Hi, here's the next big one. Spine surgeons still place screws by eye and X-ray, and some end up off line. I want a surgical robot on a cart: a six-axis arm that holds a drill guide on the planned line, a monitor, and a tracking camera on its own rolling stand. We're a start-up, and three partner hospitals expect the first units next year. After that we plan on 60 a year.

The guide has to sit within 1 mm of the plan and reach 0.6 m past the cart's table end, at 0.9 to 1.1 m above the floor. The arm carries 4 kg at its flange (ISO 9409-1-31.5-4-M5) and stands a 50 N sideways push at the guide. Drill sleeves are 12 mm, the monitor is a 24-inch with VESA 100. Apart from what reaches over the table, the cart must fit 1.1 by 0.7 m with its castors turned any way, and weigh under 230 kg. The camera stand gets 0.8 m square of floor and 40 kg, and its camera must go from 1.8 to 2.1 m high. People will lean on the cart's work surface, so allow 100 N there. It runs off 230 V and draws 1,200 W at most.

The surgeon's hands are full, and the arm may move only while the surgeon is telling it to. If the power fails, it holds still, and staff can lead it off the patient by hand. It works under a sterile drape and gets wiped with disinfectant daily; whatever holds the drill sleeves comes off for steam sterilising. IEC 60601-1 applies. Aim for $50,000 a unit to build and no more than $60,000 in tooling altogether. We have a small machine shop and the usual suppliers around us: moulders, forges, foundries, extruders, sheet and tube shops, printers, finishers and board assemblers.

---

**What the guide's job does to the joints**

The guide sits well beyond the wrist, so small errors and forces grow on the way out. I settle on an upper arm of 305 mm, a forearm of 300 mm and a guide 335 mm past the wrist. Stretched out, the guide is about 0.95 m from the shoulder.

With the arm horizontal, its moving links weigh an estimated 13 kg at a mean 0.29 m, which is 37 Nm. The 4 kg load, taken 0.1 m past the flange, adds 30 Nm. The shoulder must therefore hold 67 Nm. The 50 N side push puts 48 Nm on the turret and, because the guide stands 100 mm off the last axis, 5 Nm on that axis.

**Where the arm stands, and what keeps the cart down**

An arm in the middle of the cart would be easiest to balance, but its guide would reach only 0.55 m past the table end. I put the arm 270 mm toward the table, and the reach becomes 0.8 m.

The arm then has to be held by weight below. The worst case is the arm stretched sideways with 50 N pressing down on the guide: 67 + 48 = 115 Nm. Against that stand about 200 kg on castors whose wheels may have swung in to 158 mm from the centre line, or roughly 310 Nm. A light aluminium chassis would give part of that margin away. The chassis is a sand-cast iron tray with a tub between the wheels, and the backup supply and transformer sit on the lowest shelf.

Braked castors still have soft tyres and play in their swivels. Four electric feet go down and stall at 400 N each. They take 1.6 of the cart's 2 kN, so the castors stay on the floor. The feet clear the floor by 20 mm and travel 25 mm, which leaves 5 mm for an uneven floor.

Four 40 mm square aluminium posts carry a 20 mm top plate, and the arm bolts straight to that. Covers carry none of the arm's load.

**Six joints without backlash**

Planetary gears are cheaper, but 3 arcminutes of backlash is 0.8 mm at the guide, nearly the whole allowance. I use strain wave reducers with crossed roller bearings. At 70% efficiency the drives give:

- Turret: 1.1 Nm × 100 gives 77 Nm, against 48.
- Shoulder: 1.1 Nm × 120 gives 92 Nm, against 67, or 82 when the push acts in the arm's plane.
- Elbow: 0.54 Nm × 1.2 × 120 gives 54 Nm, against 28, or 43 with that push. A ratio of 100 would give 45 and leave only 5% in hand.
- Forearm roll: 38 Nm, against 18 from the side push with the wrist bent square, and 7 from the load.
- Wrist bend: 12 Nm, against 7 from the load. With the flange rolled a quarter turn the side push alone asks for 50 N × 0.335 m = 17 Nm, which only the 28 Nm peak covers.
- Flange: 0.115 Nm × 80 gives 6.4 Nm, against 5.

Each reducer's own average rating lies above what its motor gives at rated torque. Three motor sizes serve two axes each, which keeps the number of different parts down.

At the elbow, a motor in line with its reducer would be about 84 mm long, the full width of the barrel, and would block the cables. A toothed belt puts that motor 136.5 mm back toward the shoulder. The wrist bend works the same way. The far side of both forks is a hollow trunnion in a ball bearing, and the cables cross there.

**Shapes that fit the tooling money**

Die-cast links and injection-moulded covers would use up the tooling budget before the first hospital had a unit. The five large links are sand-cast in A356 and milled only where other pieces fit. The small wrist housing is milled from a block. The arm's six covers are printed in ASA and painted.

The cart's shells and end panels are vacuum-formed from flame-retardant ABS, which needs draft and generous radii. The deck, with its handle, is one rotationally moulded PA6 shell. Brackets, shelves and frames are laser-cut and bent.

**The sterile end**

A six-axis force sensor sits between flange and guide. Its lead runs under a guard that is screwed to the robot's side only and stays 1.5 mm or more off everything the sensor measures.

The guide is cast in stainless steel 316, located by two dowels and held by one hand screw. Its bush takes the 12 mm sleeves and is held by a ball plunger. Both come off for steam. Under the 50 N push the guide bends and twists about 0.2 mm.

**Letting the camera find the cart**

A frame with four marker balls hangs from a strut near the table. The strut stands on a pedestal that goes through the deck to the top plate, so only metal lies between arm and markers.

The camera stand is a 100 mm column with a 35 mm pole inside. The lifted parts weigh about 5.5 kg, so a 55 N gas spring carries them and the clamp only has to hold what is left. The boom turns on a bronze disc under 5 kN. Two faces at a friction of 0.2, with mean radii of 15 and 11 mm, give 26 Nm, against an estimated 19 Nm of weight. That friction is still to be tested.

**Power, stopping and cables**

Mains passes a breaker, a filter, a 1.5 kVA isolation transformer and a backup supply. Two contactors in series feed the 48 V drives, and close only while the stop button is out and the foot pedal pressed. When that rail drops, spring brakes fall in; the shoulder's holds 1.5 × 120 = 180 Nm. With the stop button down, another button lifts the brakes from a separate battery, and the motors damp the arm while staff lead it away.

Alike 24 V plugs on the safety board could be swapped and leave a stop channel dead. Each is therefore keyed to fit only its own socket, and each stop channel is tested singly.

One power and one data cable run from drive to drive, through tubes in the turret and forearm-roll joints and through the hollow trunnions. None hangs outside the arm. The camera's lead does cross the floor, so a low rubber ramp comes with the stand and lies over it.

**Assembly and service**

The arm is built and calibrated on the bench. Its base is 130 mm across and the deck's hole 133 mm, so the whole arm drops in, and lifts out again, on six M8 screws from below. Side shells come off with eight screws each to reach the shelves.

**Check against the brief**

- Guide within 1 mm: missed under the 50 N push as drawn, and otherwise to be tested. The guide's 0.2 mm and up to about 0.4 mm of tilt in the top plate are already spent, and at a usual 40,000 Nm/rad the turret's reducer winds up by 48 / 40,000 × 0.95 m = 1.1 mm. The drives must correct this from angle sensors on the joints' outputs; the rings there now only check the motors' count.
- Reach: met, about 0.8 m at 0.9 m height and slightly more at 1.1 m, against 0.6.
- 4 kg: met at rated torque on all six axes, with the link masses as estimated and the load centred on the tool's axis.
- 50 N sideways: missed on the wrist bend. With the flange rolled a quarter turn, push and load ask for up to 18 Nm against 12 rated, so it holds only for short spells. It needs a size 17 reducer and a fourth motor size of 0.2 Nm, for 21 Nm, and how the forearm's fork takes them has to be worked out. The other five axes stand it at rated torque, the elbow with a quarter in hand to carry them. On estimated link masses the shoulder has under a tenth in hand once it carries the heavier wrist, so it is to be tested.
- Flange, VESA 100, 12 mm sleeves: met, with four M5 on a 31.5 mm circle, four M4 on a 100 mm square and a 12 mm bore.
- Cart size: met, 0.98 by 0.62 m against 1.1 by 0.7, with castors turned out and the monitor swung in. Stand: met, 0.79 m square on the floor; overhead the camera reaches some 0.2 m past the wheels.
- Weight: the cart is estimated at 200 kg, to be weighed. Stand: not shown, at an estimated 38 kg against 40 before its pads are added. It is to be weighed with them, and its column plug hollowed out if it comes out over. Its 15 mm steel foot alone weighs 0.18 m² × 118 kg/m² = 21 kg, and holds the stand down with its castors out at the edge of the 0.8 m square. At 20 mm it would weigh 28 kg and take the stand to 45.
- Camera height: met, 1.75 to 2.21 m against 1.8 to 2.1, with the boom in mid-range.
- 100 N on the work surface: to be tested. The skin under the pad is 3.5 mm and will give, so a stiffening plate beneath it has to be worked out.
- 1,200 W: not shown, and to be tested. The computer, the two supplies and the backup supply's 100 W charger make 1,040 / 0.9 = 1,156 W with a tenth lost. The drive supply gives 400 W, as one of 600 W would make that 1,378 W. A tenth lost in the two supplies as well makes (640 / 0.9 + 400) / 0.9 = 1,235 W, so the charger must pause while the drives run, and the units' real losses have to be summed. The six axes at rated torque and full speed take 180 / 0.7 = 257 W, and whether the other 143 W cover the motors' losses and the brakes is to be tested.
- Moving only on command, holding and leading off by hand: provided, to be tested.
- Drape, disinfectant and IEC 60601-1: to be tested. Steam: guide and bush come off and their steel stands it, but the cleaning cycle is to be tested.
- $50,000 and $60,000: not costed, which has to be done before release. Sand casting, vacuum forming, rotational moulding and printed covers serve them.

Weak spots as drawn:

- On elbow and wrist bend, the brake and the angle sensor sit before the belt. A broken belt lets the link sink, and a slipped tooth goes unseen. Both brakes must move to the reducers' input shafts, and each joint needs its own angle sensor.
- The arm has no end buffers: the controller alone ends each joint's range. Buffered stops must end it, as staff also lead the arm with the power off, and their shape has to be worked out for each joint. Forearm roll and flange keep to the turret's ±170°, as no such stop could end a full circle.
- Some 40 N forward at camera height can tip the stand: with the wheels swung in, (373 N × 0.276 m - 19 Nm) / 2.1 m. Pads at the legs' ends, just high enough to clear a door sill, must catch it; the push they stand has to be worked out.
- The rod that ends the pole's turn nears yield at some 10 N on the camera, so it is a cue rather than a stop. A stronger one must take its place.
- The reducers are housed to order, which threatens the first delivery dates. Their maker must be asked for lead times, for these units and for 60 a year.

The model that follows doesn't have the stronger wrist drive, the moved brakes, the joints' own angle sensors, the buffered stops, the stand's pads, its stronger turn stop, the work surface's stiffening plate or the charger's pause, and I hold its release for all of them.

design.py (build123d, millimetres) builds the pieces and their assembly, and ends with product, the parts list, where each made piece names the folder of its shop programs. Part 1 of 5:

FILE: design.py
"""Spine and cranial surgery robot: a cart with a six-axis arm, monitor and reference strut, and its tracker stand."""
import math
from bisect import bisect
from collections import defaultdict
from contextlib import contextmanager
from functools import cache
from itertools import accumulate
from types import SimpleNamespace as Sizes

from build123d import *


# ================================================================ patterns of spots
SIDES = (-1, 1)


def polar(radius, angle, centre=(0, 0)):
    return centre[0] + radius * math.cos(math.radians(angle)), centre[1] + radius * math.sin(math.radians(angle))


def circle_of(diameter, count, first=0.0):
    """Evenly spaced spots on a bolt circle."""
    return [polar(diameter / 2, first + 360 * k / count) for k in range(count)]


def grid(across, along, centre=(0, 0)):
    """The corners of a rectangle, as spots."""
    return [(centre[0] + u * across / 2, centre[1] + v * along / 2) for u, v in ((-1, -1), (1, -1), (1, 1), (-1, 1))]


def oblong(across, along, radius=0.0, centre=(0, 0)):
    return [(*spot, radius) for spot in grid(across, along, centre)]


def mirrored(half):
    """The corners of an outline that is symmetric about its first axis, from those of its lower half."""
    return [*half, *((c[0], -c[1], *c[2:]) for c in reversed(half))]


# ================================================================ shop standards
LEAD_IN = 0.5
PITCH = {2: 0.4, 2.5: 0.45, 3: 0.5, 4: 0.7, 5: 0.8, 6: 1.0, 8: 1.25, 10: 1.5, 12: 1.75}
CLEAR = {2: 2.4, 2.5: 2.9, 3: 3.4, 4: 4.5, 5: 5.5, 6: 6.6, 8: 9, 10: 11, 12: 13}
HEAD_ROOM = {2: 4.3, 2.5: 5.1, 3: 6.2, 4: 7.8, 5: 9.5, 6: 10.8, 8: 14, 10: 17}
PRESS, SLIP, FREE = 0.07, 0.03, 0.3  # what a shaft gains for a press fit; loses for a locating or a bonded one, and where it only passes
DIAL, TIGHT = 0.01, 0.02  # interference of a bearing's journal and fixed seat, k5 and M7, and play of a floating one, H6; interference of dowels, N7
# Every screw of the arm, every set screw and every stud without a lock nut goes in with medium thread locker

# ================================================================ sizes of the arm; each link's z runs along it, y along its hinge, x to its back
ARM_X, PLATE_TOP, TURRET_Z = -270, 802, 997
SHOULDER_Z, UPPER_ARM, FOREARM, FOREARM_OFFSET, FLANGE_Z = 166, 305, 300, 10, 70
SHOULDER_POSE, ELBOW_POSE, WRIST_POSE = 58.5, 69.5, -38  # forward from straight up
PILOT, PROUD = 1.5, 2.5  # a link's recess over a reducer's output, and how far that stands out of its case
DOWEL_ROOM = (0.05, 0.5)  # round a link's dowel and under its tip, in a reducer's output
BOARD, SPIGOT = 1.6, 2
HUB_Z, TAIL_FLAT, LEAD_SLEEVE = 3, 0.5, (4.2, 3.2)  # where a wave generator or a pulley stops on its shaft; the flat that drives a brake


def motor_sizes(**sizes):
    """A motor pack: z = 0 is the housing's front face, and the motor lies behind it."""
    m = Sizes(**sizes)
    m.stator_z = -2 - m.front[2]
    m.rear_z = m.stator_z - m.stack - 2.5
    m.brake_z = m.rear_z - m.rear[2] - 1
    m.ring_z = m.brake_z - m.brake[2] - 0.5
    m.board_z = m.brake_z - m.pillar
    m.tube_z = m.board_z - BOARD - 5.2
    m.tail = m.rear[0] - 0.5
    m.fixings = [polar(m.bolt_circle / 2, angle) for angle in (45, 135, 225, 315, 90, 270)]
    m.keepers = circle_of(m.bolt_circle, 2)
    m.pillars, m.brake_screws = circle_of(m.pillar_circle, 3, 90), circle_of(m.brake_circle, 3, 30)
    return m


# Bearings and brakes are (bore, outside, width), the wire tube's seal and bush (outside, width), torques (rated, peak) in Nm, amps at that peak.
LARGE = motor_sizes(name="Large", flange=100, flange_t=7, body=81, spigot=62, bolt_circle=90, bolt=5, slot=0, stator=68, air_gap=43, stack=26, front=(25, 37, 7), rear=(20, 32, 7), series=(6805, 6804),
                    nose=28, nose_z=17, bore=16, tube=(15, 13), rotor_seat=23, brake=(34, 62, 14), brake_circle=52, small=3, pillar=20, pillar_circle=74, encoder=30, plug_circle=54, key=(4, 8),
                    tube_seal=(21, 3), tube_bush=(17, 10), watts=200, amps=10, torque=(1.1, 2.6), hold=1.5, grams=(300, 110, 210))
MEDIUM = motor_sizes(name="Medium", flange=74, flange_t=5, body=60, spigot=44, bolt_circle=67, bolt=3, slot=0.8, stator=50, air_gap=31, stack=20, front=(17, 26, 5), rear=(15, 24, 5), series=(6803, 6802),
                     nose=19, nose_z=14, bore=11, tube=(10, 8), rotor_seat=16.5, brake=(24, 45, 12), brake_circle=37, small=2, pillar=18, pillar_circle=54.6, encoder=23, plug_circle=46, key=(3, 6),
                     tube_seal=(14, 3), tube_bush=(12, 8), watts=100, amps=5, torque=(0.54, 1.3), hold=0.6, grams=(125, 45, 95))
SMALL = motor_sizes(name="Small", flange=54, flange_t=4, body=43, spigot=32, bolt_circle=48.5, bolt=2.5, slot=0.6, stator=32, air_gap=20, stack=13, front=(12, 21, 5), rear=(10, 19, 5), series=(6801, 6800),
                    nose=14, nose_z=11, bore=6.5, tube=(6, 4), rotor_seat=11.5, brake=(16, 31, 10), brake_circle=25.5, small=2, pillar=16, pillar_circle=37.5, encoder=16, plug_circle=32, key=(2, 5),
                    tube_seal=(10, 2), tube_bush=(7, 6), watts=40, amps=2, torque=(0.115, 0.27), hold=0.2, grams=(38, 12, 38))
# Reducers are short-cup gear sets that their maker houses to order, as no housed stock unit goes into these links; torques (on average, peak) by their size
# Those on the motor's axis; their output face lies at length + PROUD, and a dowel (diameter, length, spot) clocks the link on it
GEAR_25 = Sizes(size=25, motor=LARGE, length=31.5, sunk=7.5, output=70, seal=79, cam=58, spots=circle_of(52, 8, 22.5), dowel=(5, 12, (26, 0)), screw=6, thread=12, lengths=(40, 30), torque=(140, 217), grams=(850, 430, 170))
GEAR_17 = Sizes(size=17, motor=MEDIUM, length=21.5, sunk=6, output=50, seal=57, cam=40, spots=circle_of(36, 6), dowel=(4, 10, (0, 18)), screw=4, thread=7.5, lengths=(25, 20), torque=(39, 54), grams=(350, 130, 70))
GEAR_11 = Sizes(size=11, motor=SMALL, length=19.5, sunk=3, output=38, seal=42, cam=28, spots=circle_of(32, 4, 22.5), dowel=(3, 8, (-16, 0)), screw=3, thread=7, lengths=(25, 20), torque=(9, 11), grams=(160, 70, 25))
# Those behind a belt, with the teeth of the motor's pulley and of their own; z = 0 is the seat of their flange, and the output lies toward -z
GEAR_20 = Sizes(size=20, motor=MEDIUM, flange=80, flange_t=6, body=64, length=22.5, output=52, seal=59, cam=44, fixings=circle_of(72, 6), bolt=4, spots=circle_of(38, 8, 22.5), screw=4, thread=8,
                teeth=(30, 36), belt=(372, 9), belt_way=50, torque=(64, 107), grams=(430, 160, 110))
GEAR_14 = Sizes(size=14, motor=SMALL, flange=66, flange_t=5, body=52, length=10, output=40, seal=46, cam=32, fixings=circle_of(59, 6), bolt=3, spots=circle_of(30, 6), screw=3, thread=6.5,
                teeth=(24, 36), belt=(288, 6), belt_way=38, torque=(14, 36), grams=(200, 70, 40))
BELT_PITCH, EFFICIENCY = 3, 0.7
RATIOS = {"axis 1": (GEAR_25, 100), "axis 2": (GEAR_25, 120), "axis 3": (GEAR_20, 120), "axis 4": (GEAR_17, 100), "axis 5": (GEAR_14, 100), "axis 6": (GEAR_11, 80)}
ELBOW_BELT, WRIST_BELT = ((gear.belt[0] - sum(gear.teeth) / 2 * BELT_PITCH) / 2 for gear in (GEAR_20, GEAR_14))  # centre distances

# Forks: half widths at the inner link, the cheek's inside, its web and the cover's seat; and the trunnion opposite the drive
SHOULDER = Sizes(name="Shoulder", link=62, gap=63.5, web=73.5, seat=80, radius=58, bore=78, flange=100, flange_t=6, fixings=circle_of(90, 6), bolt=5, bearing=(50, 65, 7), series=6810, hollow=42, crown=9.5)
ELBOW = Sizes(name="Elbow", link=42, gap=43.5, web=51, seat=62, radius=48, bore=59, flange=74, flange_t=5, fixings=circle_of(66, 4, 45), bolt=4, bearing=(45, 58, 7), series=6809, hollow=36, crown=11.5)
WRIST = Sizes(name="Wrist", link=30.5, gap=32, web=41, seat=49, radius=44, bore=43, flange=58, flange_t=4, fixings=circle_of(50, 4, 45), bolt=3, bearing=(30, 42, 7), series=6806, hollow=23, crown=10)
CAST_WALL, COVER_WALL, COVER_SCREW_SEAT = 5, 2.2, 4

BASE_D, FOOT_T, FOOT_BORE, FOOT_CIRCLE, PLATE_EYE = (130, 120), 24, 76, 102, 70  # the base is no wider than the deck's hole, so the whole arm lifts out
FOOT_BOLTS, FOOT_DOWELS = circle_of(FOOT_CIRCLE, 6), circle_of(FOOT_CIRCLE, 2, 90)
BASE_HEIGHT = TURRET_Z - PLATE_TOP - (PROUD - PILOT)

TURRET_ROWS = [(-2, -88, 88, -88, 88, 2, 0), (12, -88, 88, -86, 86, 2, 0), (31, -87, 87, -69, 69, 2.3, 0), (54, -86, 86, -51, 51, 3, 0), (100, -85, 85, -49, 49, 3.6, 0), (150, -84, 84, -54, 54, 4, 0), (221, -84, 84, -55, 55, 4, 0)]
TURRET_FLOOR, TURRET_ROOF, TURRET_MOUTH, TURRET_EYE = 10, 30, 68, 38
TURRET_DUCT = (68.5, 78.5, 34)  # in each cheek: from, to, width
TURRET_COVER_SCREWS = [polar(45, angle) for angle in (45, 135, 210, 330)]
ZERO_BLOCK, ZERO_SCREWS = (38, 15, 6), [(-11, 0), (11, 0)]
TURRET_BLOCK_AT, STOP_PIN_ANGLE, STOP_PIN_Z, STOP_BOSS = (9, 88, 25), 25, 9, ((48, -22), (16, 8))  # the boss: (diameter, height) at its root and tip

UPPER_ROWS = [(0, -59, 59, -50, 55, 4, 0), (40, -59, 59, -42, 56, 3.6, 0), (85, -58, 58, -31, 57, 3.4, 0), (170, -57, 57, -31, 57, 4.2, 0), (240, -57, 57, -36, 51, 4.5, 0), (349, -57, 57, -44, 44, 4.5, 0)]
UPPER_ROOM = [(57, -53, 53, -32, 50, 3.4, 0), (90, -52, 52, -25, 52, 3.4, 0), (122, -43, 43, -26, 52, 4, 0), (210, -43, 43, -26, 51, 4.5, 0)]
BELT_LEAN, POD_RADIUS, CROTCH_RADIUS, CROTCH_FACES = 6, 45, 36.5, (155, 40)
ELBOW_MOTOR = polar(ELBOW_BELT, BELT_LEAN - 90, (0, UPPER_ARM))
UPPER_COVER_SCREWS = mirrored([(-18, -40.5), (48, -39.5), (116, -39.5)])
UPPER_BLOCK_AT, UPPER_BLANKS = (59, 117), [(12, -16)]  # blanking screws close the threads for a lifting eye: (angle, y) on a barrel

ELBOW_ROWS = [(0, -41, 43, -39, 39, 4, 0), (40, -37, 52, -41, 41, 3, 0), (80, -33, 53, -42, 42, 2.3, 0), (108, -32, 52, -42, 42, 2, 0), (126, -32, 52, -42, 42, 2, 0)]
ELBOW_BLANKS, ELBOW_CROWN = [(-72, -24), (-92, -24)], 2
ELBOW_BARREL, ELBOW_WALL, ROLL_Z = 47, 7, 126  # ROLL_Z: the output face of axis 4

FORE_ROWS = [(ROLL_Z - 3.5, -42, 42, -42, 42, 2, 0), (142, -46, 46, -45, 45, 2.3, 0), (172, -54, 54, -47, 47, 3.2, 0), (205, -55, 55, -46, 46, 4, 0), (255, -54, 54, -43, 43, 4.5, 0), (341, -53, 53, -41, 41, 4.5, 0)]
FORE_ROOM = [(ROLL_Z + 9.5, -31, 31, -36, 36, 2.2, 0), (170, -33, 33, -40, 40, 3.5, 0), (226, -33, 33, -39, 39, 4, 0)]
FORE_FLOOR, FORE_CROTCH, FORE_MOUTH, FORE_EYE = 8, 231, 46, 26
FORE_POD = mirrored([(-WRIST.radius, -46, 42), (132, -35, 8)])  # from the wrist's axis toward the elbow
FORE_COVER_SCREWS = mirrored([(28, -35), (124, -28)])

WRIST_RADIUS, WRIST_FRONT, WRIST_NOSE, WRIST_ROOM, WRIST_WALL, TOOL_Z = 35, 36, 60, (44, -24), 4, 62  # TOOL_Z: the output face of axis 6
FLANGE_D, FLANGE_PILOT, FLANGE_RECESS, FLANGE_CIRCLE = 52, 40, 20, 31.5  # ISO 9409-1-31.5-4-M5
FLANGE_BOLTS, FLANGE_DOWEL = circle_of(FLANGE_CIRCLE, 4, 45), [(FLANGE_CIRCLE / 2, 0)]
SENSOR_D, SENSOR_Z, SENSOR_PILOT, ADAPTER_Z = 76, (95, 129), 30, 156
SENSOR_CIRCLE, RIM_HOLES = 62, (5, 4, 75)  # the holes that hold the sterile drape's ring: diameter, depth, height
SENSOR_BOLTS, ADAPTER_BOLTS, SENSOR_DOWEL, GUIDE_DOWELS = circle_of(SENSOR_CIRCLE, 4, 45), circle_of(SENSOR_CIRCLE, 4), polar(SENSOR_CIRCLE / 2, 22.5), [(19, 0), (-22, 0)]
GUIDE_AT, GUIDE_HEAD, GUIDE_BAR, GUIDE_FOOT = (-100, 335), 32, (12, 16), (60, 10)
GUIDE_PATH = [(-15, ADAPTER_Z + 5), (-15, 284), (-94, 316), (-94, 330)]
BUSH_SEAT, BUSH_BORE, GUARD, GUARD_GAP = 20, 12, (70, 26, 9), 1.5

CLINCH_HOLE, STANDOFF_HOLE, STUD_HOLE = 5.4, 7.1, 4
CONE_WASHER, GROMMET_BORE = (18, 8.4, 2), 5

PLUGS, PLUG_HIGH, BRAKE_LEAD = {"data in": 12, "power in": 55, "power out": 125, "data out": 168}, 6, 285  # angles on a drive board
WAVE_WASHER, DRIVE_SHOULDER, HUB_SUNK, NOSE_SEAL, RING_SCREW = 0.7, 11, 7.5, 2.5, 255
GUARD_SCREWS = [(-8, -6), (-8, 6)]
MOTORS = {m.name: m for m in (LARGE, MEDIUM, SMALL)}
GEARS = {gear.size: gear for gear in (GEAR_25, GEAR_20, GEAR_17, GEAR_14, GEAR_11)}
FORKS = {fork.name: fork for fork in (SHOULDER, ELBOW, WRIST)}

# ================================================================ sizes of the cart: x runs from the table end (-1) to the operator's (1)
END_X, END_HALF, HALF_WIDTH, FACET, KINK_X, CORNER = {-1: -390, 1: 368}, 158, 260, (28, 64), 88, 40
BODY_PLAN = mirrored([(END_X[-1], -END_HALF, CORNER), (END_X[-1] + FACET[0], -END_HALF - FACET[1], CORNER), (-300, -HALF_WIDTH, CORNER), (KINK_X, -HALF_WIDTH, CORNER),
                      (END_X[1] - FACET[0], -END_HALF - FACET[1], CORNER), (END_X[1], -END_HALF, CORNER)])
SHOULDERS = [(750, 12), (750, 20), (748, 30), (748, 32), (748, 16), (738, 40), (757, 71)]  # from the table end round: the height at which each wall leans in, and by how much
SHELL_WALL, SHELL_TOP, SEAM_Y, HEM, HEM_RISE_X = 3.5, 799, 172, {-1: 183, 1: 211}, 155
PANEL_RISE, PANEL_BEVEL, PANEL_Z, PANEL_FIELD = 6, 13, (248, 720), (21, 1.5, 3)  # the field inside each panel: margin, rise, bevel
RECESS_DEPTH, RECESS_BEVEL, RECESS_RIM = 12, 9, 8
RECESSES = {"Vent": (1, 190, 127, 648), "Connector": (1, 270, 96, 486), "Inlet": (1, 300, 78, 307), "Table end": (-1, 200, 276, 426)}  # end, width, height, middle
FRAME_INSET, SHEET, PLATE_T, FRAME_Z = RECESS_DEPTH + SHELL_WALL, 2, 1.5, (232, 732)
SHELL_SCREW_Z, SHELL_SCREW_ALONG, PANEL_SCREWS, DIVIDER = (247, 405, 562, 720), 37, [(side * 143, RECESSES["Connector"][3]) for side in SIDES], (12, 6)
DISC_SLOT, FAN_Z, FAN, FAN_SCREWS = (134, 15, 547), {-1: 488, 1: 648}, (120, 25), grid(105, 105)
BUTTON_BACK, BUTTONS, STOP_BUTTON = 46, [(-110 + 34 * k, 0) for k in range(5)], [(88, 0)]
HORN_Y, HORN_SCREWS, HORN = 118, [(0, -11), (0, 11)], (56, 84, 26)
ROCKER, INLET, DATA_SOCKET = (22, 30), (27.5, 31), (16, 14)  # panel cut-outs
EARTH_STUD, PLATE_EARTH, TOP_EARTH = (90, 370), (-12, 0), (150, 130)  # on the end frame, the connector plate and the top plate
ROCKER_AT, DATA_SOCKETS, ROUND_SOCKETS, TABLE_SOCKETS, EARTH_AT = (-88, 0), [(-45, -11), (-45, 11)], [(30, 0), (72, 0)], [(-40, -85), (40, -85)], (55, 0)

CHASSIS_Z, CHASSIS_WALL, ARCH_Z, ARCH_RISE = (65, 225), 8, 145, 12
TUB_PLAN = mirrored([(-368, -80, 16), (-193, -80, 24), (-193, -245, 14), (KINK_X, -245, 100), (152, -235, 14), (152, -80, 24), (333, -80, 16)])
CASTOR = Sizes(name="Castor", wheel=125, height=140, trail=40, half=39, stud=25)
CASTOR_X, CASTOR_Y, CASTOR_BOSS_Z = {-1: -340, 1: 300}, 198, 184  # each castor sweeps 110 about its stem, clear of the tub
POSTS, POST, POST_Z, TOP_PLATE, POST_DOWEL = grid(520, 350, (-60, 0)), 40, 190, 20, 13  # the frame
TUB_MIDDLE, SUMP_HOLE = (-20, 0), 24
DRAINS = grid(240, 200, TUB_MIDDLE)
# Floor lock: each of four jacks runs its foot down until it stalls at 400 N, and its worm holds it there. They take 1.6 of the cart's 2 kN,
# so the castors stay on the floor and the cart stands on all eight. Each jack's spot, and the way that its hand socket looks
JACKS = {(-315, 0): 180, (280, 0): 0, (-140, -190): 180, (-140, 190): 180}
JACK = Sizes(z=80, case=48, high=95, rod=16, collar=(22, 6), travel=25, force=400, screws=circle_of(36, 4, 45), worm=(12, 36), stub=(14, 32), motor=(36, 95), key_hole=10)
FLOOR_FOOT, FOOT_Z, ROD_HOLE = (50, 10), 30, 20
FLOOR_FRAME = Sizes(z=31, top=64, thick=4, x=(-188, 146), half=243, nose=-366, tail=350, tail_half=84, screws=[*mirrored([(-60, -200), (100, -200)]), (-250, 0), (220, 0)])
FRAME_SPACER = CHASSIS_Z[0] - FLOOR_FRAME.z - FLOOR_FRAME.thick
HOLDER, HOLDER_Z, HOLDER_WALL, HOLDER_WINDOW, HOLDER_SCREWS = (82, 116, 88), 139, 5, (76, 64), [(-22, 0), (22, 0)]
PEDAL, PEDAL_SLOT, PEDAL_LEAD = (100, 82, 28), 47, (-30, -15)  # the pedal stands on end in front of its lead
SHELF_Z, SHELF_LIP, SHELF_GRID, FRAME_SCREW_Y = (262, 425, 580), 25, 50, 125
SHELF_HALF, LIP_HOLE = POSTS[2][1] - POST / 2, 14
SHELF_X = {way: END_X[way] - way * (FRAME_INSET + SHEET) for way in SIDES}
# Bought units: shelf, middle, (length, width, height), spacing of the feet
UNITS = {"Backup supply": (0, (-150, 0), (370, 240, 130), (300, 200)), "Isolation transformer": (0, (200, 0), (226, 226, 105), (200, 200)),
         "Planning computer": (1, (150, 0), (320, 270, 114), (200, 200)), "Arm controller": (1, (-200, 0), (250, 240, 95), (200, 200)),
         "Release battery": (1, (-50, 0), (46, 220, 70), (0, 100)), "Encoder battery": (2, (275, -75), (70, 70, 24), (50, 50)),
         "Drive supply": (2, (-200, -75), (250, 110, 60), (200, 50)), "Logic supply": (2, (-200, 75), (160, 90, 40), (100, 50)),
         "Contactor": (2, (-25, -75), (70, 70, 78), (50, 50)), "Network switch": (2, (100, 75), (130, 80, 30), (100, 50)), "Mains filter": (2, (250, 75), (120, 66, 45), (100, 50))}
SECOND_CONTACTOR, SAFETY_AT, SAFETY_BOARD, SAFETY_HOLES, SAFETY_PILLAR = (-25, 75), (125, -75), (162, 62), grid(150, 50), 12
SAFETY_PLUGS = {"supply": (-62, 23), "contactor 1": (-48, 23), "contactor 2": (-34, 23), "controller": (-18, 23), "arm": (1, 23), "release battery": (20, 23), "fan 2": (34, 23), "fan 1": (48, 23), "encoder battery": (62, 23),
                "jack 1": (-62, -23), "jack 2": (-48, -23), "jack 3": (-34, -23), "jack 4": (-20, -23), "pedal": (-4, -23), "stop": (17, -23), "release": (35, -23), "buttons": (54, -23)}
TOP_PLAN = mirrored([(-368, -140, 10), (-341, -194, 10), (-294, -220, 20), (KINK_X, -220, 20), (228, -203, 12)])

DECK_TOP, HUMP_TOP, DECK_WALL, DECK_EDGE = 968, 994, 5, 10
DECK_PLAN = mirrored([(-384, -238, 62), (250, -238, 600), (530, -208, 42)])
DECK_SIDE = [(-400, PLATE_TOP), (243, PLATE_TOP, 16), (284, 905, 62), (560, 927), (560, DECK_TOP), (-400, DECK_TOP)]
HANDLE_HOLE, HUMP_PLAN, HUMP_COVE, HUMP_SEAM = oblong(72, 312, 22, (453, 0)), oblong(440, 350, 45, (-149, 0)), 4.5, (-55, 2, 0.5)  # the seam: x, width, depth
HUMP_SIDE = [(-400, 900), (90, 900), (90, 953), (-105, HUMP_TOP, 200), (-400, HUMP_TOP)]
DECK_WINDOW, DECK_SCREWS = oblong(530, 356, 30, (-99, 0)), [(x, side * 198) for side in SIDES for x in (-250, -60, 130)]
WORK_PAD, PAD_SUNK = oblong(216, 320, 12, (243, 0)), 1.5
SIDE_PLATE, SIDE_PLATE_AT, BADGE = (560, 126, 7), (178, 884), (82, 3)  # its round end is centred on the badge

MONITOR_POST, SOCKET_D, SOCKET_TOP, SOCKET_SCREWS, POST_D, POST_SUNK, CLAMP_Z = (86, 0), 54, 1033, circle_of(37, 3), 40, 90, 997
LINK_Z, LINK_LENGTH, LINK_ANGLE, LINK_EYE, LINK_PIN, LINK_RISE, POST_LEAD_Z, POST_LEAD_HOLE = 1083, 190, 35.5, (44, 43), 28, (36, 67), 1070, 16
RISER, RISER_CRANK, TILT_Z, RISER_TOP, TILT_REACH, VESA_PLATE = (30, 24), -87, 234, 50, 24, (116, 3)
SWIVEL_SWING, SWIVEL_PIN, SWIVEL_PIN_AT, SWIVEL_SLOT = 150, 3, (12, 9), 4  # a pin in a curved slot keeps the lead from being wound up
MONITOR, MONITOR_HUMP, VESA = (562, 322, 27), (300, 200, 18), grid(100, 100)

STRUT_AT, STRUT_SOCKET, STRUT_SCREWS, STRUT_ROD = (-320, -124), (24, 44, 24), [(0, -15), (0, 15)], 12
STRUT_PEDESTAL, STRUT_DOWELS = (45, HUMP_TOP + 2 - PLATE_TOP), [(-7, -9), (7, 9)]
STRUT_DOWEL_DEEP, DOWEL_FLOAT = 5, 0.5  # in the socket: the depth of hole and slot, and how far the second dowel floats each way
# What passes through the deck: spot, height, its diameter, the hole's
DECK_HOLES = {"Arm": ((ARM_X, 0), HUMP_TOP, BASE_D[1], BASE_D[0] + 3), "Monitor": (MONITOR_POST, DECK_TOP, SOCKET_D, SOCKET_D + 6), "Strut": (STRUT_AT, HUMP_TOP, STRUT_PEDESTAL[0], STRUT_PEDESTAL[0] + 6)}
SEAL_STRETCH, SEAL_GRIP, SEAL_LIP = 0.025, 0.3, 1.5  # a seal's bore is that share under size, and its outside that much over, a side
STRUT_RUN, STRUT_DROP, STRUT_BEND, STRUT_RADIUS, KNUCKLE, GRIP = 125, 205, 63, 25, (38, 18), (22, 62)
STRUT_LEVER, STRUT_LEVER_ANGLE, STRUT_SWING = 84, 136, 40
KITE, KITE_HUB, KITE_T, KITE_RIB = [(0, 0), (47, 117), (-98, 52), (-113, -28)], (-37, 40), 4, 6  # marker spots; their six spacings differ by 5 or more, as the tracker asks
STOP_RADIUS, STOP_PIN, BOOM_PIN = 13, 4, 8  # a pin in a curved slot ends the swing of each clamped hinge

# ================================================================ sizes of the tracker stand: it looks along its own -y
STAND_AT, STAND_TURN = (-1410, 1450), 32
STAND_CASTOR = Sizes(name="Stand castor", wheel=100, height=122, trail=32, half=31, stud=14)
STAND_LEGS, STAND_PLATE, STAND_HUB, STAND_BOLTS = circle_of(870, 4, 45), 15, (290, 250, 66), circle_of(72, 4, 45)
HUB_COLLAR, HUB_PORT = (110, 6), (10, 48)  # diameter and height of each
HUB_SCREWS, STAND_BOX, STAND_BOX_SCREWS = [(-100, 0), (100, 0)], (100, 110, 60), [(0, -62), (0, -104)]
COLUMN, COLUMN_TOP, COLUMN_PLUG, COLUMN_SCREW_Z = (100, 3), 880, 210, (125, 190)
COLLAR, COLLAR_SPIGOT, COLLAR_SCREWS, STAND_HANDLE = (112, 66, 60), 60, circle_of(103, 2), 10
POLE, POLE_Z, PISTON, PISTON_SCREW_Z, HEAD_LEAD_Z = (35, 3), (600, 1690), 20, 8, 8
# A damped gas spring in the pole carries pole, boom and tracker, and a spiral lead lies round it; a rod in the piston's slot ends the pole's turn
GAS_SPRING = Sizes(rod=8, tube=19, stroke=470, length=520, force=55, pin=4, pin_z=322)
PLUG_BORE, SPIRAL_ROOM, SPIRAL, FOOT_LEAD = 40, (60, 50), (44, 10), (0, -16)
TURN_ROD, TURN_ROD_AT, TURN_ROD_SUNK, POLE_SWING = 8, (-38, 0), 15, 60
TONGUE_BACK, FRICTION_DISC, BOOM_SPRINGS = -19, (44, 1.5), (28, 10.2, 3.3)
POLE_HEAD, BOOM_HINGE, BOOM, BOOM_SECTION, BOOM_ANGLE, BOOM_SWING, HEAD_SWING = (45, 74, -6), 50, 480, (40, 44), 45, 20, 25
YOKE, YOKE_DROP, YOKE_REACH, TRACKER, TRACKER_SCREWS = 24, 135, 92, (591, 103, 106), [(0, -28), (0, 28)]


# ================================================================ sketches and features
CUT, KEEP = Mode.SUBTRACT, Mode.INTERSECT


def outline(corners):
    """A face through corners (u, v) or (u, v, radius)."""
    runs = []
    for k, corner in enumerate(corners):
        before, here, after = (Vector(*c[:2]) for c in (corners[k - 1], corner, corners[(k + 1) % len(corners)]))
        back, on, radius = (before - here).normalized(), (after - here).normalized(), corner[2] if len(corner) > 2 else 0
        half = math.radians(back.get_angle(on)) / 2
        reach, bulge = radius / math.tan(half), radius / math.sin(half) - radius
        runs.append((here + back * reach, here + (back + on).normalized() * bulge, here + on * reach) if radius else (here,))
    edges = []
    for run, following in zip(runs, runs[1:] + runs[:1]):
        if len(run) == 3:
            edges.append(Edge.make_three_point_arc(*run))
        if (following[0] - run[-1]).length > 1e-5:
            edges.append(Edge.make_line(run[-1], following[0]))
    return Face(Wire(edges))


def inset(corners, by, least=0.5):
    """The parallel outline, that far inside; corners run anticlockwise."""
    moved = []
    for k, corner in enumerate(corners):
        before, here, after = (Vector(*c[:2]) for c in (corners[k - 1], corner, corners[(k + 1) % len(corners)]))
        a, b = (here - before).normalized(), (after - here).normalized()
        spot = here + Vector(-a.Y - b.Y, a.X + b.X) * (by / (1 + a.dot(b)))
        radius = corner[2] if len(corner) > 2 else 0
        moved.append((spot.X, spot.Y, radius and max(radius - math.copysign(1, a.cross(b).Z) * by, least)))
    return moved


def disc(diameter, centre=(0, 0)):
    return Face(Wire.make_circle(diameter / 2, Plane((*centre, 0))))


def link(a, b, radius_a, radius_b=None):
    """Two round ends and their common tangents."""
    radius_b = radius_b or radius_a
    way = math.degrees(math.atan2(b[1] - a[1], b[0] - a[0]))
    flare = math.degrees(math.acos((radius_a - radius_b) / math.dist(a, b)))
    end_a = [polar(radius_a, way + turn, a) for turn in (flare, 180, -flare)]
    end_b = [polar(radius_b, way + turn, b) for turn in (-flare, 0, flare)]
    return Face(Wire([Edge.make_three_point_arc(*end_a), Edge.make_line(end_a[2], end_b[0]), Edge.make_three_point_arc(*end_b), Edge.make_line(end_b[2], end_a[0])]))


def curved_slot(middle, swing, pin, reach=STOP_RADIUS):
    """About the origin, for a stop pin that stands at middle."""
    radius = pin / 2 + 0.25
    turn = swing - math.degrees(0.25 / reach)
    first, last = polar(reach, middle - turn), polar(reach, middle + turn)
    arcs = [[polar(reach + radius, middle + t * turn) for t in (-1, 0, 1)], [polar(radius, middle + turn + t, last) for t in (0, 90, 180)],
            [polar(reach - radius, middle + t * turn) for t in (1, 0, -1)], [polar(radius, middle - turn + t, first) for t in (180, 270, 360)]]
    return Face(Wire([Edge.make_three_point_arc(*arc) for arc in arcs]))


def bent(path, thickness, radius):
    """The section of a bent sheet: the metal lies to the left of the path."""
    points = [Vector(*p) for p in path]
    ways = [(b - a).normalized() for a, b in zip(points, points[1:])]
    right, left = [], []
    for k, point in enumerate(points):
        a, b = ways[max(k - 1, 0)], ways[min(k, len(ways) - 1)]
        other = point + Vector(-a.Y - b.Y, a.X + b.X) * (thickness / (1 + a.dot(b)))
        radii = (0, 0) if k in (0, len(ways)) else (radius + thickness, radius) if a.cross(b).Z > 0 else (radius, radius + thickness)
        right.append((point.X, point.Y, radii[0]))
        left.append((other.X, other.Y, radii[1]))
    return outline(right + left[::-1])


def level(z, centre=(0, 0)):
    return Plane((*centre, z))


def under(z, centre=(0, 0)):
    """Looks down; v runs toward -y."""
    return Plane((*centre, z), x_dir=(1, 0, 0), z_dir=(0, 0, -1))


def flank(side, y=0.0, x=0.0, z=0.0):
    """Looks out of the near (-1) or far (1) side; v runs up."""
    return Plane((x, side * y, z), x_dir=(-side, 0, 0), z_dir=(0, side, 0))


def front(way, x=0.0, y=0.0, z=0.0):
    """Looks toward +x (1) or -x (-1); v runs up."""
    return Plane((x, y, z), x_dir=(0, way, 0), z_dir=(way, 0, 0))


def pad(plane, sketch, start, end, mode=Mode.ADD):
    """Extrudes a sketch (a face, or its corners) between two heights over its plane."""
    face = sketch if isinstance(sketch, Face) else outline(sketch)
    extrude(plane.offset(start) * face, amount=end - start, dir=plane.z_dir, mode=mode)


def pocket(plane, sketch, depth):
    pad(plane, sketch, -depth, 0, CUT)


def blend(plane, sections, mode=Mode.ADD, ruled=True):
    """Lofts through (height, sketch) over a plane."""
    loft([plane.offset(height) * (s if isinstance(s, Face) else outline(s)) for height, s in sections], ruled=ruled, mode=mode)


def spin(profile, plane=Plane.XY, mode=Mode.ADD):
    """Revolves (radius, height) or (radius, height, fillet) about the plane's normal."""
    section = Plane(plane.origin, x_dir=plane.x_dir, z_dir=-plane.y_dir) * outline(profile)
    revolve(section, Axis(plane.origin, plane.z_dir), mode=mode)


def steps(*lands, edge=LEAD_IN):
    """One side of a turned profile from lands (diameter, from, to), with a chamfer on each edge that stands out; a bore's diameters are negative."""
    points = []
    for k, (diameter, start, end) in enumerate(lands):
        way, r = math.copysign(1, end - start), diameter / 2
        fall = [r - lands[n][0] / 2 if 0 <= n < len(lands) else 9 for n in (k - 1, k + 1)]
        first, last = (diameter and drop > 1.5 * edge > 0 for drop in fall)
        points += [(abs(r - edge), start), (abs(r), start + way * edge)] if first else [(abs(r), start)]
        points += [(abs(r), end - way * edge), (abs(r - edge), end)] if last else [(abs(r), end)]
    return points


def turned(outside, bore=(), plane=Plane.XY, edge=LEAD_IN):
    """Revolves a stepped piece; both lists hold lands (diameter, from, to), rising."""
    inside = [(-d, a, b) for d, a, b in bore] or [(0, outside[0][1], outside[-1][2])]
    spin(steps(*outside, edge=edge) + steps(*inside, edge=edge)[::-1], plane)


def ring(outer, inner, start, end, plane=Plane.XY, edge=0.0):
    turned([(outer, start, end)], [(inner, start, end)] if inner else (), plane, edge)


def seat(plane, *lands):
    """Bores lands (diameter, depth) into a face, each with its lead-in; the last ends square."""
    points, top = [(0, 0)], 0
    for k, (diameter, depth) in enumerate(lands):
        room = k == 0 or lands[k - 1][0] - diameter > 3 * LEAD_IN
        points += [(diameter / 2 + LEAD_IN, -top), (diameter / 2, -top - LEAD_IN)] if room else [(diameter / 2, -top)]
        points.append((diameter / 2, -depth))
        top = depth
    spin([*points, (0, -top)], plane, CUT)


def drill(plane, spots, diameter, depth):
    with Locations(plane), Locations(*spots):
        Cylinder(diameter / 2, depth, align=(Align.CENTER, Align.CENTER, Align.MAX), mode=CUT)


def tap(plane, spots, size, depth):
    """Blind threads, drilled three pitches deeper."""
    drill(plane, spots, size, depth)
    drill(plane, spots, size - PITCH[size], depth + 3 * PITCH[size])


def ream(plane, spots, diameter, depth):
    """Blind dowel holes, drilled a little deeper."""
    drill(plane, spots, diameter, depth)
    drill(plane, spots, round(diameter - 0.2, 1), depth + 1.5)


def counterbore(plane, spots, size, sunk, depth):
    drill(plane, spots, HEAD_ROOM[size], sunk)
    drill(plane, spots, CLEAR[size], depth)


def pillow(plane, sketch_at, start, end, spread, mode=Mode.ADD):
    """A cushion from a sketch at start to its crown at end; sketch_at gives the sketch so far inside, and the edge rounds in by spread."""
    turns = [math.radians(a) for a in (0, 16, 32, 48, 64, 80)]
    blend(plane, [(start + (end - start) * math.sin(t) / math.sin(turns[-1]), sketch_at(spread * (1 - math.cos(t)))) for t in turns], mode, ruled=False)


# ================================================================ lofted bodies
def section(x, y0, y1, z0, z1, n, mid, slope, side):
    """The outline across X at x: y0 to y1 wide at height mid, z0 to z1 high. n: 2 an ellipse, 3 full, 6 nearly square; (above, below) if they differ. Both halves lean in from mid by slope, the draft."""
    y, half, edges = (y0 + y1) / 2, (y1 - y0) / 2, []
    for high, power in zip((z1 - mid, z0 - mid), n if isinstance(n, tuple) else (n, n)):
        if abs(high) < 1e-6:
            edges.append(Edge.make_line((x, y1, mid), (x, y0, mid)))
            continue
        lean = min(slope * abs(high), 0.6 * half)
        turns = [k * math.pi / 400 for k in range(401)]
        rise = [abs(math.sin(t)) ** (2 / power) if 0 < k < 400 else 0 for k, t in enumerate(turns)]
        fine = [Vector(x, y + (half - lean * r) * math.copysign(abs(math.cos(t)) ** (2 / power), math.cos(t)), mid + high * r) for t, r in zip(turns, rise)]
        run = [0, *accumulate((b - a).length for a, b in zip(fine, fine[1:]))]
        spots = [(bisect(run, s := run[-1] * k / 12) - 1, s) for k in range(1, 12)]
        points = [fine[0], *(fine[i] + (fine[i + 1] - fine[i]) * ((s - run[i]) / (run[i + 1] - run[i])) for i, s in spots), fine[-1]]
        ways = [Vector(0, -lean, way * high).normalized() * (run[-1] / 12) for way in (1, -1)]
        edges.append(Edge.make_spline(points, ways, parameters=list(range(13)), scale=False))
    return Wire([edges[side < 0], Edge.make_line((x, y0, mid), (x, y1, mid))] if side else edges)


def rounded(s, depth, how):
    """Rows that close the end s over depth: a "dome", a barrel about "y" or "z" (which narrows at its tip, for draft), or "flat" with an edge of that radius."""
    x, y0, y1, z0, z1, n, mid = s
    y, out = (y0 + y1) / 2, []
    for f in (0.12, 0.2, 0.3, 0.4, 0.5, 0.6, 0.7, 0.8, 0.87, 0.93, 0.97, 0.99, 1):
        fy, fz = {"dome": (f, f), "y": (1, f), "z": (f, 1 - (1 - f) ** 4 * 1.3), "flat": (1, 1)}[how]
        edge = abs(depth) * (1 - f) * (how == "flat")
        out.append((x + depth * (1 - math.sqrt(1 - f * f)), y + (y0 - y) * fy + edge, y + (y1 - y) * fy - edge, mid + (z0 - mid) * fz + edge, mid + (z1 - mid) * fz - edge, n, mid))
    return out


def even(rows):
    """Rows at even steps, on curves that pass through the given ones and never overshoot them: a loft through uneven sections bulges."""
    flat = [(*r[:5], *(r[5] if isinstance(r[5], tuple) else (r[5], r[5])), r[6]) for r in rows]
    steps = [math.hypot(b[0] - a[0], max(abs(v - u) for u, v in zip(a[1:5], b[1:5]))) for a, b in zip(flat, flat[1:])]
    rates = [[(v - u) / h for u, v in zip(a, b)] for a, b, h in zip(flat, flat[1:], steps)]
    slopes = [rates[0], *([2 * p * q / (p + q) if p * q > 0 else 0 for p, q in zip(a, b)] for a, b in zip(rates, rates[1:])), rates[-1]]
    out, count = [], min(max(round(sum(steps) / 15), 20), 40)
    for i in range(count):
        s, k = i * sum(steps) / (count - 1), 0
        while k < len(steps) - 1 and s > steps[k]:
            s, k = s - steps[k], k + 1
        t, h = s / steps[k], steps[k]
        r = [(1 + 2 * t) * (1 - t) ** 2 * a + t * (1 - t) ** 2 * h * p + t * t * (3 - 2 * t) * b + t * t * (t - 1) * h * q for a, b, p, q in zip(flat[k], flat[k + 1], slopes[k], slopes[k + 1])]
        out.append((*r[:5], (r[5], r[6]), r[7]))
    return out


def laid(rows, wall, start, end, past):
    rows = [(*r[:5], r[5] if len(r) > 5 else 2.5, r[6] if len(r) > 6 else (r[3] + r[4]) / 2) for r in rows]
    if wall:
        slope = lambda k, i: (rows[min(k + 1, len(rows) - 1)][i] - rows[max(k - 1, 0)][i]) / (rows[min(k + 1, len(rows) - 1)][0] - rows[max(k - 1, 0)][0])
        rows = [(r[0], *(r[i] + wall * math.hypot(1, slope(k, i)) * (1 if i % 2 else -1) for i in range(1, 5)), *r[5:]) for k, r in enumerate(rows)]
    for way, how in ((1, start), (-1, end)):
        first, rest = (rows[0], rows[1:]) if way > 0 else (rows[-1], rows[-2::-1])
        first = (first[0] + way * (wall if how else -past * bool(wall)), *first[1:])
        rows = ((rounded(first, way * max(how[0] - wall, 1), how[1]) if how else [first]) + rest)[::way]
    return even(rows)


def body(rows, wall=0.0, start=None, end=None, side=0, past=1.0, draft=1.5, at=Plane.XY):
    """A smooth solid along X through rows (x, y0, y1, z0, z1, n, mid); n and mid may be left off; mid = z0 (a flat bottom) is for solid bodies with square or dome ends only.
    start, end: (depth, "dome", "y", "z" or "flat") closes that end inside the first or last x, round or with an edge radius, and the next row lies further in than depth; None cuts it square and leaves it open.
    With wall: the room inside, which runs past an open end. side: 1 or -1 gives only what lies above or below mid; a room then reaches 1 past it, so that a half shell is the one less the other. at: where X, Y and Z lie."""
    rows = [(*r[:6], r[6] - side * bool(wall)) for r in laid(rows, wall, start, end, past)]
    near = [(rows[max(k - 1, 0)], rows[min(k + 1, len(rows) - 1)]) for k in range(len(rows))]
    steep = [min(math.hypot(1, max(abs(b[1] - a[1]), abs(b[2] - a[2])) / (b[0] - a[0])), 4) for a, b in near]
    return Solid.make_loft([at * section(*r, math.tan(math.radians(draft)) * s, side) for r, s in zip(rows, steep)])


# ================================================================ standard parts
HEADS = {"ISO4762": {2: (3.8, 2, 1.5), 2.5: (4.5, 2.5, 2), 3: (5.5, 3, 2.5), 4: (7, 4, 3), 5: (8.5, 5, 4), 6: (10, 6, 5), 8: (13, 8, 6), 10: (16, 10, 8), 12: (18, 12, 10)},
         "ISO7380": {3: (5.7, 1.65, 2), 4: (7.6, 2.2, 2.5), 5: (9.5, 2.75, 3)}}  # across, high, key


def hexagon(flats):
    return circle_of(flats / math.cos(math.pi / 6), 6)


@cache
def make_screw(standard, size, length):
    across, high, key = HEADS[standard][size]
    top = [(across / 2, 0.9 * high), (0.45 * across, high)] if standard == "ISO4762" else [(across / 2, 0.15 * high), (0.4 * across, 0.65 * high), (0.22 * across, high)]
    with BuildPart() as screw:
        spin([(0, -length), (0.39 * size, -length), (size / 2, 0.12 * size - length), (size / 2, 0), (across / 2, 0), *top, (0, high)])
        pocket(level(high), hexagon(key), 0.55 * high)
    return screw.part


@cache
def make_set_screw(size, length):
    with BuildPart() as screw:
        ring(size, 0, -length, 0)
        pocket(level(0), hexagon(size / 2), size / 2)
    return screw.part


@cache
def make_nut(size, flats, high):
    with BuildPart() as nut:
        pad(Plane.XY, hexagon(flats), 0, high)
        drill(level(high), [(0, 0)], size, high)
    return nut.part


@cache
def make_ring(outer, inner, start, end):
    """Washers, inserts, dowels, magnet rings and seals."""
    with BuildPart() as piece:
        ring(outer, inner, start, end)
    return piece.part


@cache
def make_lip_seal(outer, inner, wide):
    """Its lip leans toward z = wide, and is drawn into its shaft."""
    rim, shaft = outer / 2 + 0.05, inner / 2
    with BuildPart() as seal:
        spin([(shaft + 0.4, 0), (rim, 0), (rim, wide), (rim - 0.7, wide), (rim - 0.9, 0.8), (shaft + 0.5, wide), (shaft - 0.15, wide - 0.4)])
    return seal.part


@cache
def make_bearing_ring(sizes, outer, ball=0.0):
    """With ball: the row of balls is drawn as a bead on the inner ring, in the outer ring's groove."""
    bore, outside, width = sizes
    race = bore + 0.32 * (outside - bore)
    with BuildPart() as piece:
        ring(*((outside, race + 0.5) if outer else (race, bore)), 0, width, edge=0.3)
        if ball:
            with Locations((0, 0, width / 2)):
                Torus(race / 2, ball / 2 + DIAL * outer, mode=CUT if outer else Mode.ADD)
    return piece.part


@cache
def make_clinch_nut():
    with BuildPart() as nut:
        turned([(CLINCH_HOLE, -0.9, 0), (7.9, 0, 2)], [(4, -0.9, 2)], edge=0)
    return nut.part


@cache
def make_pillar(size, length, stud, flats=None, deep=6):
    """A male-female hexagon spacer, standing on z = 0."""
    with BuildPart() as pillar:
        pad(Plane.XY, hexagon(flats or size + 1.5), 0, length)
        ring(size, 0, -stud, 0)
        drill(level(length), [(0, 0)], size, deep)
    return pillar.part


@cache
def make_lug(size):
    with BuildPart() as lug:
        pad(Plane.XY, link((0, 0), (0, 12), size, 2), 0, 0.8)
        ring(4, 0, 10, 18, flank(1, z=2))
        drill(level(0.8), [(0, 0)], size + 0.3, 0.8)
    return lug.part


@cache
def make_knob(size, across, stud, key=0):
    """A star knob with a stud, and a socket for that key; z = 0 is the face of its collar."""
    with BuildPart() as knob:
        spin([(0, -stud), (size / 2, -stud), (size / 2, 0), (size, 0), (size, 0.2 * across), (across / 2, 0.25 * across, 1), (across / 2, 0.5 * across, 0.1 * across), (0, 0.5 * across)])
        drill(level(across), circle_of(1.15 * across, 6), 0.3 * across, 0.85 * across)
        if key:
            pocket(level(across / 2), hexagon(key), key)
    return knob.part


@cache
def make_plug(mouth, deep):
    with BuildPart() as plug:
        spin([(0, 0), (mouth / 2 - 3, 0), (mouth / 2 - 3, -deep), (mouth / 2 - 0.5, -deep), (mouth / 2 + 0.6, 2 - deep), (mouth / 2 + 0.6, 0), (mouth / 2 + 3, 0), (mouth / 2 + 2, 1.5), (0, 2)])
    return plug.part


# ================================================================ motor packs and reducers
@cache
def motor_housing_blank(name):
    m = MOTORS[name]
    with BuildPart() as housing:
        turned([(m.body, m.rear_z, -m.flange_t), (m.flange - FREE, -m.flange_t, 0), (m.spigot - SLIP, 0, SPIGOT)],
               [(m.stator, m.rear_z, m.stator_z), (m.front[1] - DIAL, m.stator_z, -1), (m.front[1] - 3, -1, SPIGOT)], edge=0.3)
    return housing.part


@cache
def make_motor_housing(name):
    m = MOTORS[name]
    with BuildPart() as housing:
        add(motor_housing_blank(name))
        for u, v in m.fixings:  # slots, to tension a belt
            pocket(level(0), link((u - m.slot, v), (u + m.slot, v), CLEAR[m.bolt] / 2) if m.slot else disc(CLEAR[m.bolt], (u, v)), m.flange_t)
        drill(level(0), m.keepers, m.bolt, m.flange_t)
        tap(under(m.rear_z), [(u, -v) for u, v in m.pillars], m.small, 7)
    return housing.part


@cache
def rear_plate_blank(name):
    m = MOTORS[name]
    washer_z = m.rear_z + SPIGOT - m.rear[2] - WAVE_WASHER
    with BuildPart() as plate:
        turned([(m.body, m.brake_z, m.rear_z), (m.stator - SLIP, m.rear_z, m.rear_z + SPIGOT)], [(m.rear[1] - 4, m.brake_z, washer_z), (m.rear[1] + SLIP, washer_z, m.rear_z + SPIGOT)], edge=0.3)
    return plate.part


@cache
def make_rear_plate(name):
    m = MOTORS[name]
    with BuildPart() as plate:
        add(rear_plate_blank(name))
        drill(level(m.rear_z + SPIGOT), m.pillars, CLEAR[m.small], 12)
        drill(level(m.rear_z + SPIGOT), m.brake_screws, m.small, 12)
        drill(level(m.rear_z + SPIGOT), [lead_hole(m)], LEAD_SLEEVE[0], 12)  # for the stator's leads
    return plate.part


def lead_hole(m):
    return (m.stator / 2 - 3.5, 0)


def journals(m):
    """Diameter, from and to of the rear and the front bearing's seat."""
    return (m.rear[0] + DIAL, m.brake_z + SPIGOT, m.rear_z + SPIGOT), (m.front[0] + DIAL, m.stator_z - 1, -1)


@cache
def rotor_shaft_blank(name, stock=0.0):
    m = MOTORS[name]
    rear, ahead = ((diameter + stock, start, end) for diameter, start, end in journals(m))
    bush_end, seal_start = m.ring_z - 3 + m.tube_bush[1], m.nose_z - m.tube_seal[1]
    with BuildPart() as shaft:
        turned([(m.tail - SLIP, m.ring_z - 3, rear[1]), rear, (m.rotor_seat - SLIP, rear[2], ahead[1]), ahead, (m.nose, ahead[2], HUB_Z), (m.front[0] - SLIP, HUB_Z, m.nose_z)],
               [(m.tube_bush[0], m.ring_z - 3, bush_end), (m.bore, bush_end, seal_start), (m.tube_seal[0], seal_start, m.nose_z)], edge=0.3)
    return shaft.part


def key_plane(m, lift=0.0):
    """On the floor of the keyway in a shaft's nose, at its middle."""
    return front(1, m.front[0] / 2 - 0.6 * m.key[0], 0, (HUB_Z + m.nose_z - m.tube_seal[1]) / 2 + lift)


def key_outline(width, length):
    return link((0, (width - length) / 2), (0, (length - width) / 2), width / 2)


def hub_keyway(m):
    pad(front(1), oblong(m.key[0] + SLIP, 4 * m.nose_z), 0, m.front[0] / 2 + 0.45 * m.key[0], CUT)


@cache
def make_key(name):
    m = MOTORS[name]
    with BuildPart() as key:
        pad(Plane.XY, key_outline(*m.key), 0, m.key[0])
    return key.part

@cache
def make_rotor_shaft(name):
    m = MOTORS[name]
    with BuildPart() as shaft:
        add(rotor_shaft_blank(name))
        pad(key_plane(m), key_outline(*m.key), 0, m.key[0], CUT)
        pad(front(1, m.tail / 2 - TAIL_FLAT), oblong(m.tail, 2 * (m.brake[2] + 5), 0, (0, m.brake_z - m.brake[2] - 5)), 0, 2, CUT)
    return shaft.part


@cache
def make_stator(name):
    m = MOTORS[name]
    end = m.stator_z - m.stack
    with BuildPart() as stator:
        turned([(m.stator - 3, end, end + 3), (m.stator - 0.04, end + 3, m.stator_z)], [(m.air_gap + 1, end, m.stator_z)], edge=0)
    return stator.part


@cache
def make_rotor(name):
    m = MOTORS[name]
    return make_ring(m.air_gap, m.rotor_seat, m.stator_z - m.stack + 2, m.stator_z - 1)


@cache
def make_brake(name):
    m = MOTORS[name]
    with BuildPart() as brake:
        ring(m.brake[1], m.brake[0], m.brake_z - m.brake[2], m.brake_z)
        counterbore(under(m.brake_z - m.brake[2]), [(u, -v) for u, v in m.brake_screws], m.small, 4, m.brake[2])
        drill(level(m.brake_z), [lead_hole(m)], LEAD_SLEEVE[0], m.brake[2])
    return brake.part


@cache
def make_brake_hub(name):
    m = MOTORS[name]
    with BuildPart() as hub:
        turned([(m.brake[0] - 0.4, m.ring_z, m.brake_z - 1), (m.rear[0] + 2, m.brake_z - 1, m.brake_z + SPIGOT)], [(m.tail, m.ring_z, m.brake_z + SPIGOT)], edge=0.2)
        pad(Plane.XY, oblong(1, 0.6 * m.tail, 0, (m.tail / 2 - TAIL_FLAT + 0.5 + SLIP, 0)), m.ring_z, m.brake_z - 1)
    return hub.part


@cache
def make_drive_board(name):
    """z = 0 faces the motor; the power parts stand on the other side."""
    m = MOTORS[name]
    with BuildPart() as board:
        ring(m.body, m.tube[0] + 1, 0, BOARD)
        drill(level(BOARD), [(u, -v) for u, v in m.pillars], m.small + 0.2, BOARD)
    return board.part


@cache
def make_wire_tube(size):
    gear = GEARS[size]
    m = gear.motor
    with BuildPart() as tube:
        seat_d, shoulder, top = m.tube[0] - 0.5 - SLIP, m.nose_z + 0.7, gear.length + PROUD - 0.5
        turned([(seat_d, m.tube_z, m.tube_z + 3), (m.tube[0], m.tube_z + 3, shoulder), (seat_d, shoulder, top)], [(m.tube[1], m.tube_z, top)], edge=0.2)
    return tube.part


def ring_screw_plane(m, reach):
    """On the output ring's set screw, so far outside the wire tube."""
    way = (*polar(1, RING_SCREW), 0)
    return Plane(Vector(way) * ((m.tube[0] - 0.5 - SLIP) / 2 + reach) + Vector(0, 0, m.tube_z + 1.5), z_dir=way)


@cache
def make_output_ring(name):
    m = MOTORS[name]
    with BuildPart() as magnet:
        ring(m.encoder, m.tube[0] - 0.5, m.tube_z, m.tube_z + 3)
        drill(ring_screw_plane(m, 10), [(0, 0)], 2, 11)
    return magnet.part


@cache
def make_reducer_case(size):
    """Circular spline and the crossed roller bearing's outer ring."""
    gear = GEARS[size]
    m = gear.motor
    with BuildPart() as case:
        turned([(m.flange - SLIP, 0, gear.length)], [(m.spigot, 0, m.nose_z + 0.5), (gear.output + 0.2, m.nose_z + 0.5, gear.length - 3), (gear.seal, gear.length - 3, gear.length)], edge=0)
        drill(level(gear.length), m.fixings + m.keepers, CLEAR[m.bolt], gear.length)
        for u, v in m.fixings + m.keepers:  # the heads' pockets open to the rim
            pocket(level(gear.length), link((u, v), (2 * u, 2 * v), HEAD_ROOM[m.bolt] / 2), gear.sunk)
    return case.part


@cache
def make_reducer_output(size):
    """Flexspline and the bearing's inner ring."""
    gear = GEARS[size]
    m, face, (diameter, length, spot) = gear.motor, gear.length + PROUD, gear.dowel
    with BuildPart() as output:
        turned([(m.spigot - 0.2, 3, m.nose_z + 0.6), (gear.output - SLIP, m.nose_z + 0.6, face)], [(gear.cam + 0.2, 3, m.nose_z + 0.7), (m.tube[0] - 0.5, m.nose_z + 0.7, face)], edge=0)
        drill(level(face), gear.spots, gear.screw, gear.thread)
        drill(level(face), [spot], diameter + DOWEL_ROOM[0], length / 2 + DOWEL_ROOM[1])
    return output.part


@cache
def make_belted_case(size):
    gear = GEARS[size]
    with BuildPart() as case:
        turned([(gear.body - SLIP, -gear.length, 0), (gear.flange, 0, gear.flange_t)],
               [(gear.seal, -gear.length, 3 - gear.length), (gear.output + 0.2, 3 - gear.length, -4), (gear.cam + 0.2, -4, gear.flange_t - 2), (gear.motor.nose + 0.2, gear.flange_t - 2, gear.flange_t)], edge=0)
        drill(level(gear.flange_t), gear.fixings, CLEAR[gear.bolt], gear.flange_t)
    return case.part


@cache
def make_belted_output(size):
    gear = GEARS[size]
    with BuildPart() as output:
        ring(gear.output - SLIP, 0, -gear.length - PROUD, -4.1)
        drill(under(-gear.length - PROUD), gear.spots, gear.screw, gear.thread)
    return output.part


@cache
def make_belted_input(size):
    """The wave generator, with its shaft and bearings."""
    gear = GEARS[size]
    m = gear.motor
    with BuildPart() as cam:
        turned([(gear.cam, -4, gear.flange_t - 2.1), (m.nose, gear.flange_t - 2.1, m.flange_t + HUB_Z), (m.front[0] - SLIP, m.flange_t + HUB_Z, m.flange_t + m.nose_z)], edge=0)
        pad(key_plane(m, m.flange_t), key_outline(*m.key), 0, m.key[0], CUT)
    return cam.part


@cache
def make_wave_generator(size):
    gear = GEARS[size]
    m = gear.motor
    with BuildPart() as cam:
        ring(gear.cam, m.front[0], HUB_Z, m.nose_z)  # an ellipse in its thin bearing
        hub_keyway(m)
    return cam.part


def pulley_radius(teeth):
    return teeth * BELT_PITCH / math.pi / 2 - 0.38  # HTD 3M: the pitch line lies in the belt


def pulley_screw_plane(gear, reach):
    """Opposite the key, so far outside the bore."""
    return front(-1, -gear.motor.front[0] / 2 - reach, 0, HUB_Z + 1.1 + gear.belt[1] / 2)


@cache
def make_pulley(size, teeth):
    gear = GEARS[size]
    m, radius, start, end = gear.motor, pulley_radius(teeth), HUB_Z + 0.8, HUB_Z + 1.4 + gear.belt[1]
    with BuildPart() as pulley:
        ring(2 * radius, m.front[0], HUB_Z, end + 0.8)
        drill(level(end + 0.8), circle_of(2 * radius - 0.6, teeth), 1.9, end)
        if teeth == gear.teeth[0]:  # only the motor's pulley has flanges, so that the belt slides onto the other
            for z in (HUB_Z, end):
                ring(2 * radius + 4, m.front[0], z, z + 0.8)
        hub_keyway(m)
        drill(pulley_screw_plane(gear, radius - m.front[0] / 2), [(0, 0)], 3, radius)
    return pulley.part


@cache
def make_belt(size, centres):
    """From the reducer's pulley to the motor's."""
    gear = GEARS[size]
    driver, driven = map(pulley_radius, gear.teeth)
    with BuildPart() as belt:
        pad(level(HUB_Z), link((0, 0), (centres, 0), driven + 1.25, driver + 1.25), 1.1, 1.1 + gear.belt[1])
        pad(level(HUB_Z), link((0, 0), (centres, 0), driven + 0.02, driver + 0.02), 0, 20, CUT)
    return belt.part


# ================================================================ hub and trunnions; z is the distance from the arm's middle plane
@cache
def trunnion_blank(name):
    fork = FORKS[name]
    bore, outside, width = fork.bearing
    with BuildPart() as trunnion:
        turned([(bore + DIAL, fork.link - width, fork.link), (bore + 3, fork.link, fork.gap), (fork.bore - SLIP, fork.gap, fork.web), (fork.flange, fork.web, fork.web + fork.flange_t)],
               [(fork.hollow, fork.link - width, fork.web + fork.flange_t)])
    return trunnion.part


@cache
def make_trunnion(name):
    fork = FORKS[name]
    face = level(fork.web + fork.flange_t)
    with BuildPart() as trunnion:
        add(trunnion_blank(name))
        drill(face, fork.fixings, CLEAR[fork.bolt], fork.flange_t)
        if fork is SHOULDER:
            drill(face, TURRET_COVER_SCREWS, 3, fork.flange_t)
            pocket(face, oblong(18, fork.flange / 2, 0, (0, -fork.flange / 3)), fork.web + fork.flange_t - TURRET_DUCT[0])  # the cables' way in
    return trunnion.part


@cache
def shoulder_hub_blank():
    face = SHOULDER.web + SHOULDER.flange_t
    with BuildPart() as hub:
        turned([(SHOULDER.bore - SLIP, SHOULDER.link - PILOT, SHOULDER.web), (SHOULDER.flange, SHOULDER.web, face)], [(GEAR_25.output, SHOULDER.link - PILOT, SHOULDER.link), (30, SHOULDER.link, face)])
    return hub.part


@cache
def make_shoulder_hub():
    face = level(SHOULDER.web + SHOULDER.flange_t)
    with BuildPart() as hub:
        add(shoulder_hub_blank())
        drill(face, SHOULDER.fixings, CLEAR[SHOULDER.bolt], SHOULDER.flange_t)
        drill(face, TURRET_COVER_SCREWS, 3, SHOULDER.flange_t)
        drill(face, GEAR_25.spots, HEAD_ROOM[GEAR_25.screw], HUB_SUNK)
        output_holes(face, GEAR_25, 20)
    return hub.part


# ================================================================ links
ALONG = Plane((0, 0, 0), x_dir=(0, 0, 1), z_dir=(1, 0, 0))  # lays a loft along a link, parted across its back
ACROSS = Plane((0, 0, 0), x_dir=(0, 0, 1), z_dir=(0, 1, 0))  # the same, parted in the arm's middle plane


def drive_seat(plane, gear, shoulder, sunk=0.0):
    """The bore that takes a reducer and its motor's flange, with the tapped shoulder behind."""
    m = gear.motor
    deep = sunk + gear.length + m.flange_t
    seat(plane, (m.flange, deep), (m.body + 1, deep + shoulder))
    drill(plane.offset(-deep), m.fixings, m.bolt, shoulder + 3)


def bearing_seat(fork, depth):
    """The support bearing's outer ring slides in it, and floats on a wave washer."""
    bore, outside, width = fork.bearing
    seat(flank(1, fork.link), (outside + DIAL, width + WAVE_WASHER), (outside - 4, depth))


def output_holes(plane, gear, depth):
    """Where a link is screwed and dowelled to a reducer's output; the dowel is tight in the link."""
    diameter, length, spot = gear.dowel
    drill(plane, gear.spots, CLEAR[gear.screw], depth)
    drill(plane, [spot], diameter - TIGHT, depth)


def pod_plane(side, y, fork):
    """On a belt cover's seat: u runs from the hinge toward the motor."""
    lean, z = (BELT_LEAN, UPPER_ARM) if fork is ELBOW else (0, FOREARM)
    u, v = polar(1, lean - 90)
    return Plane((0, side * y, z), x_dir=(u, 0, v), z_dir=(0, side, 0))
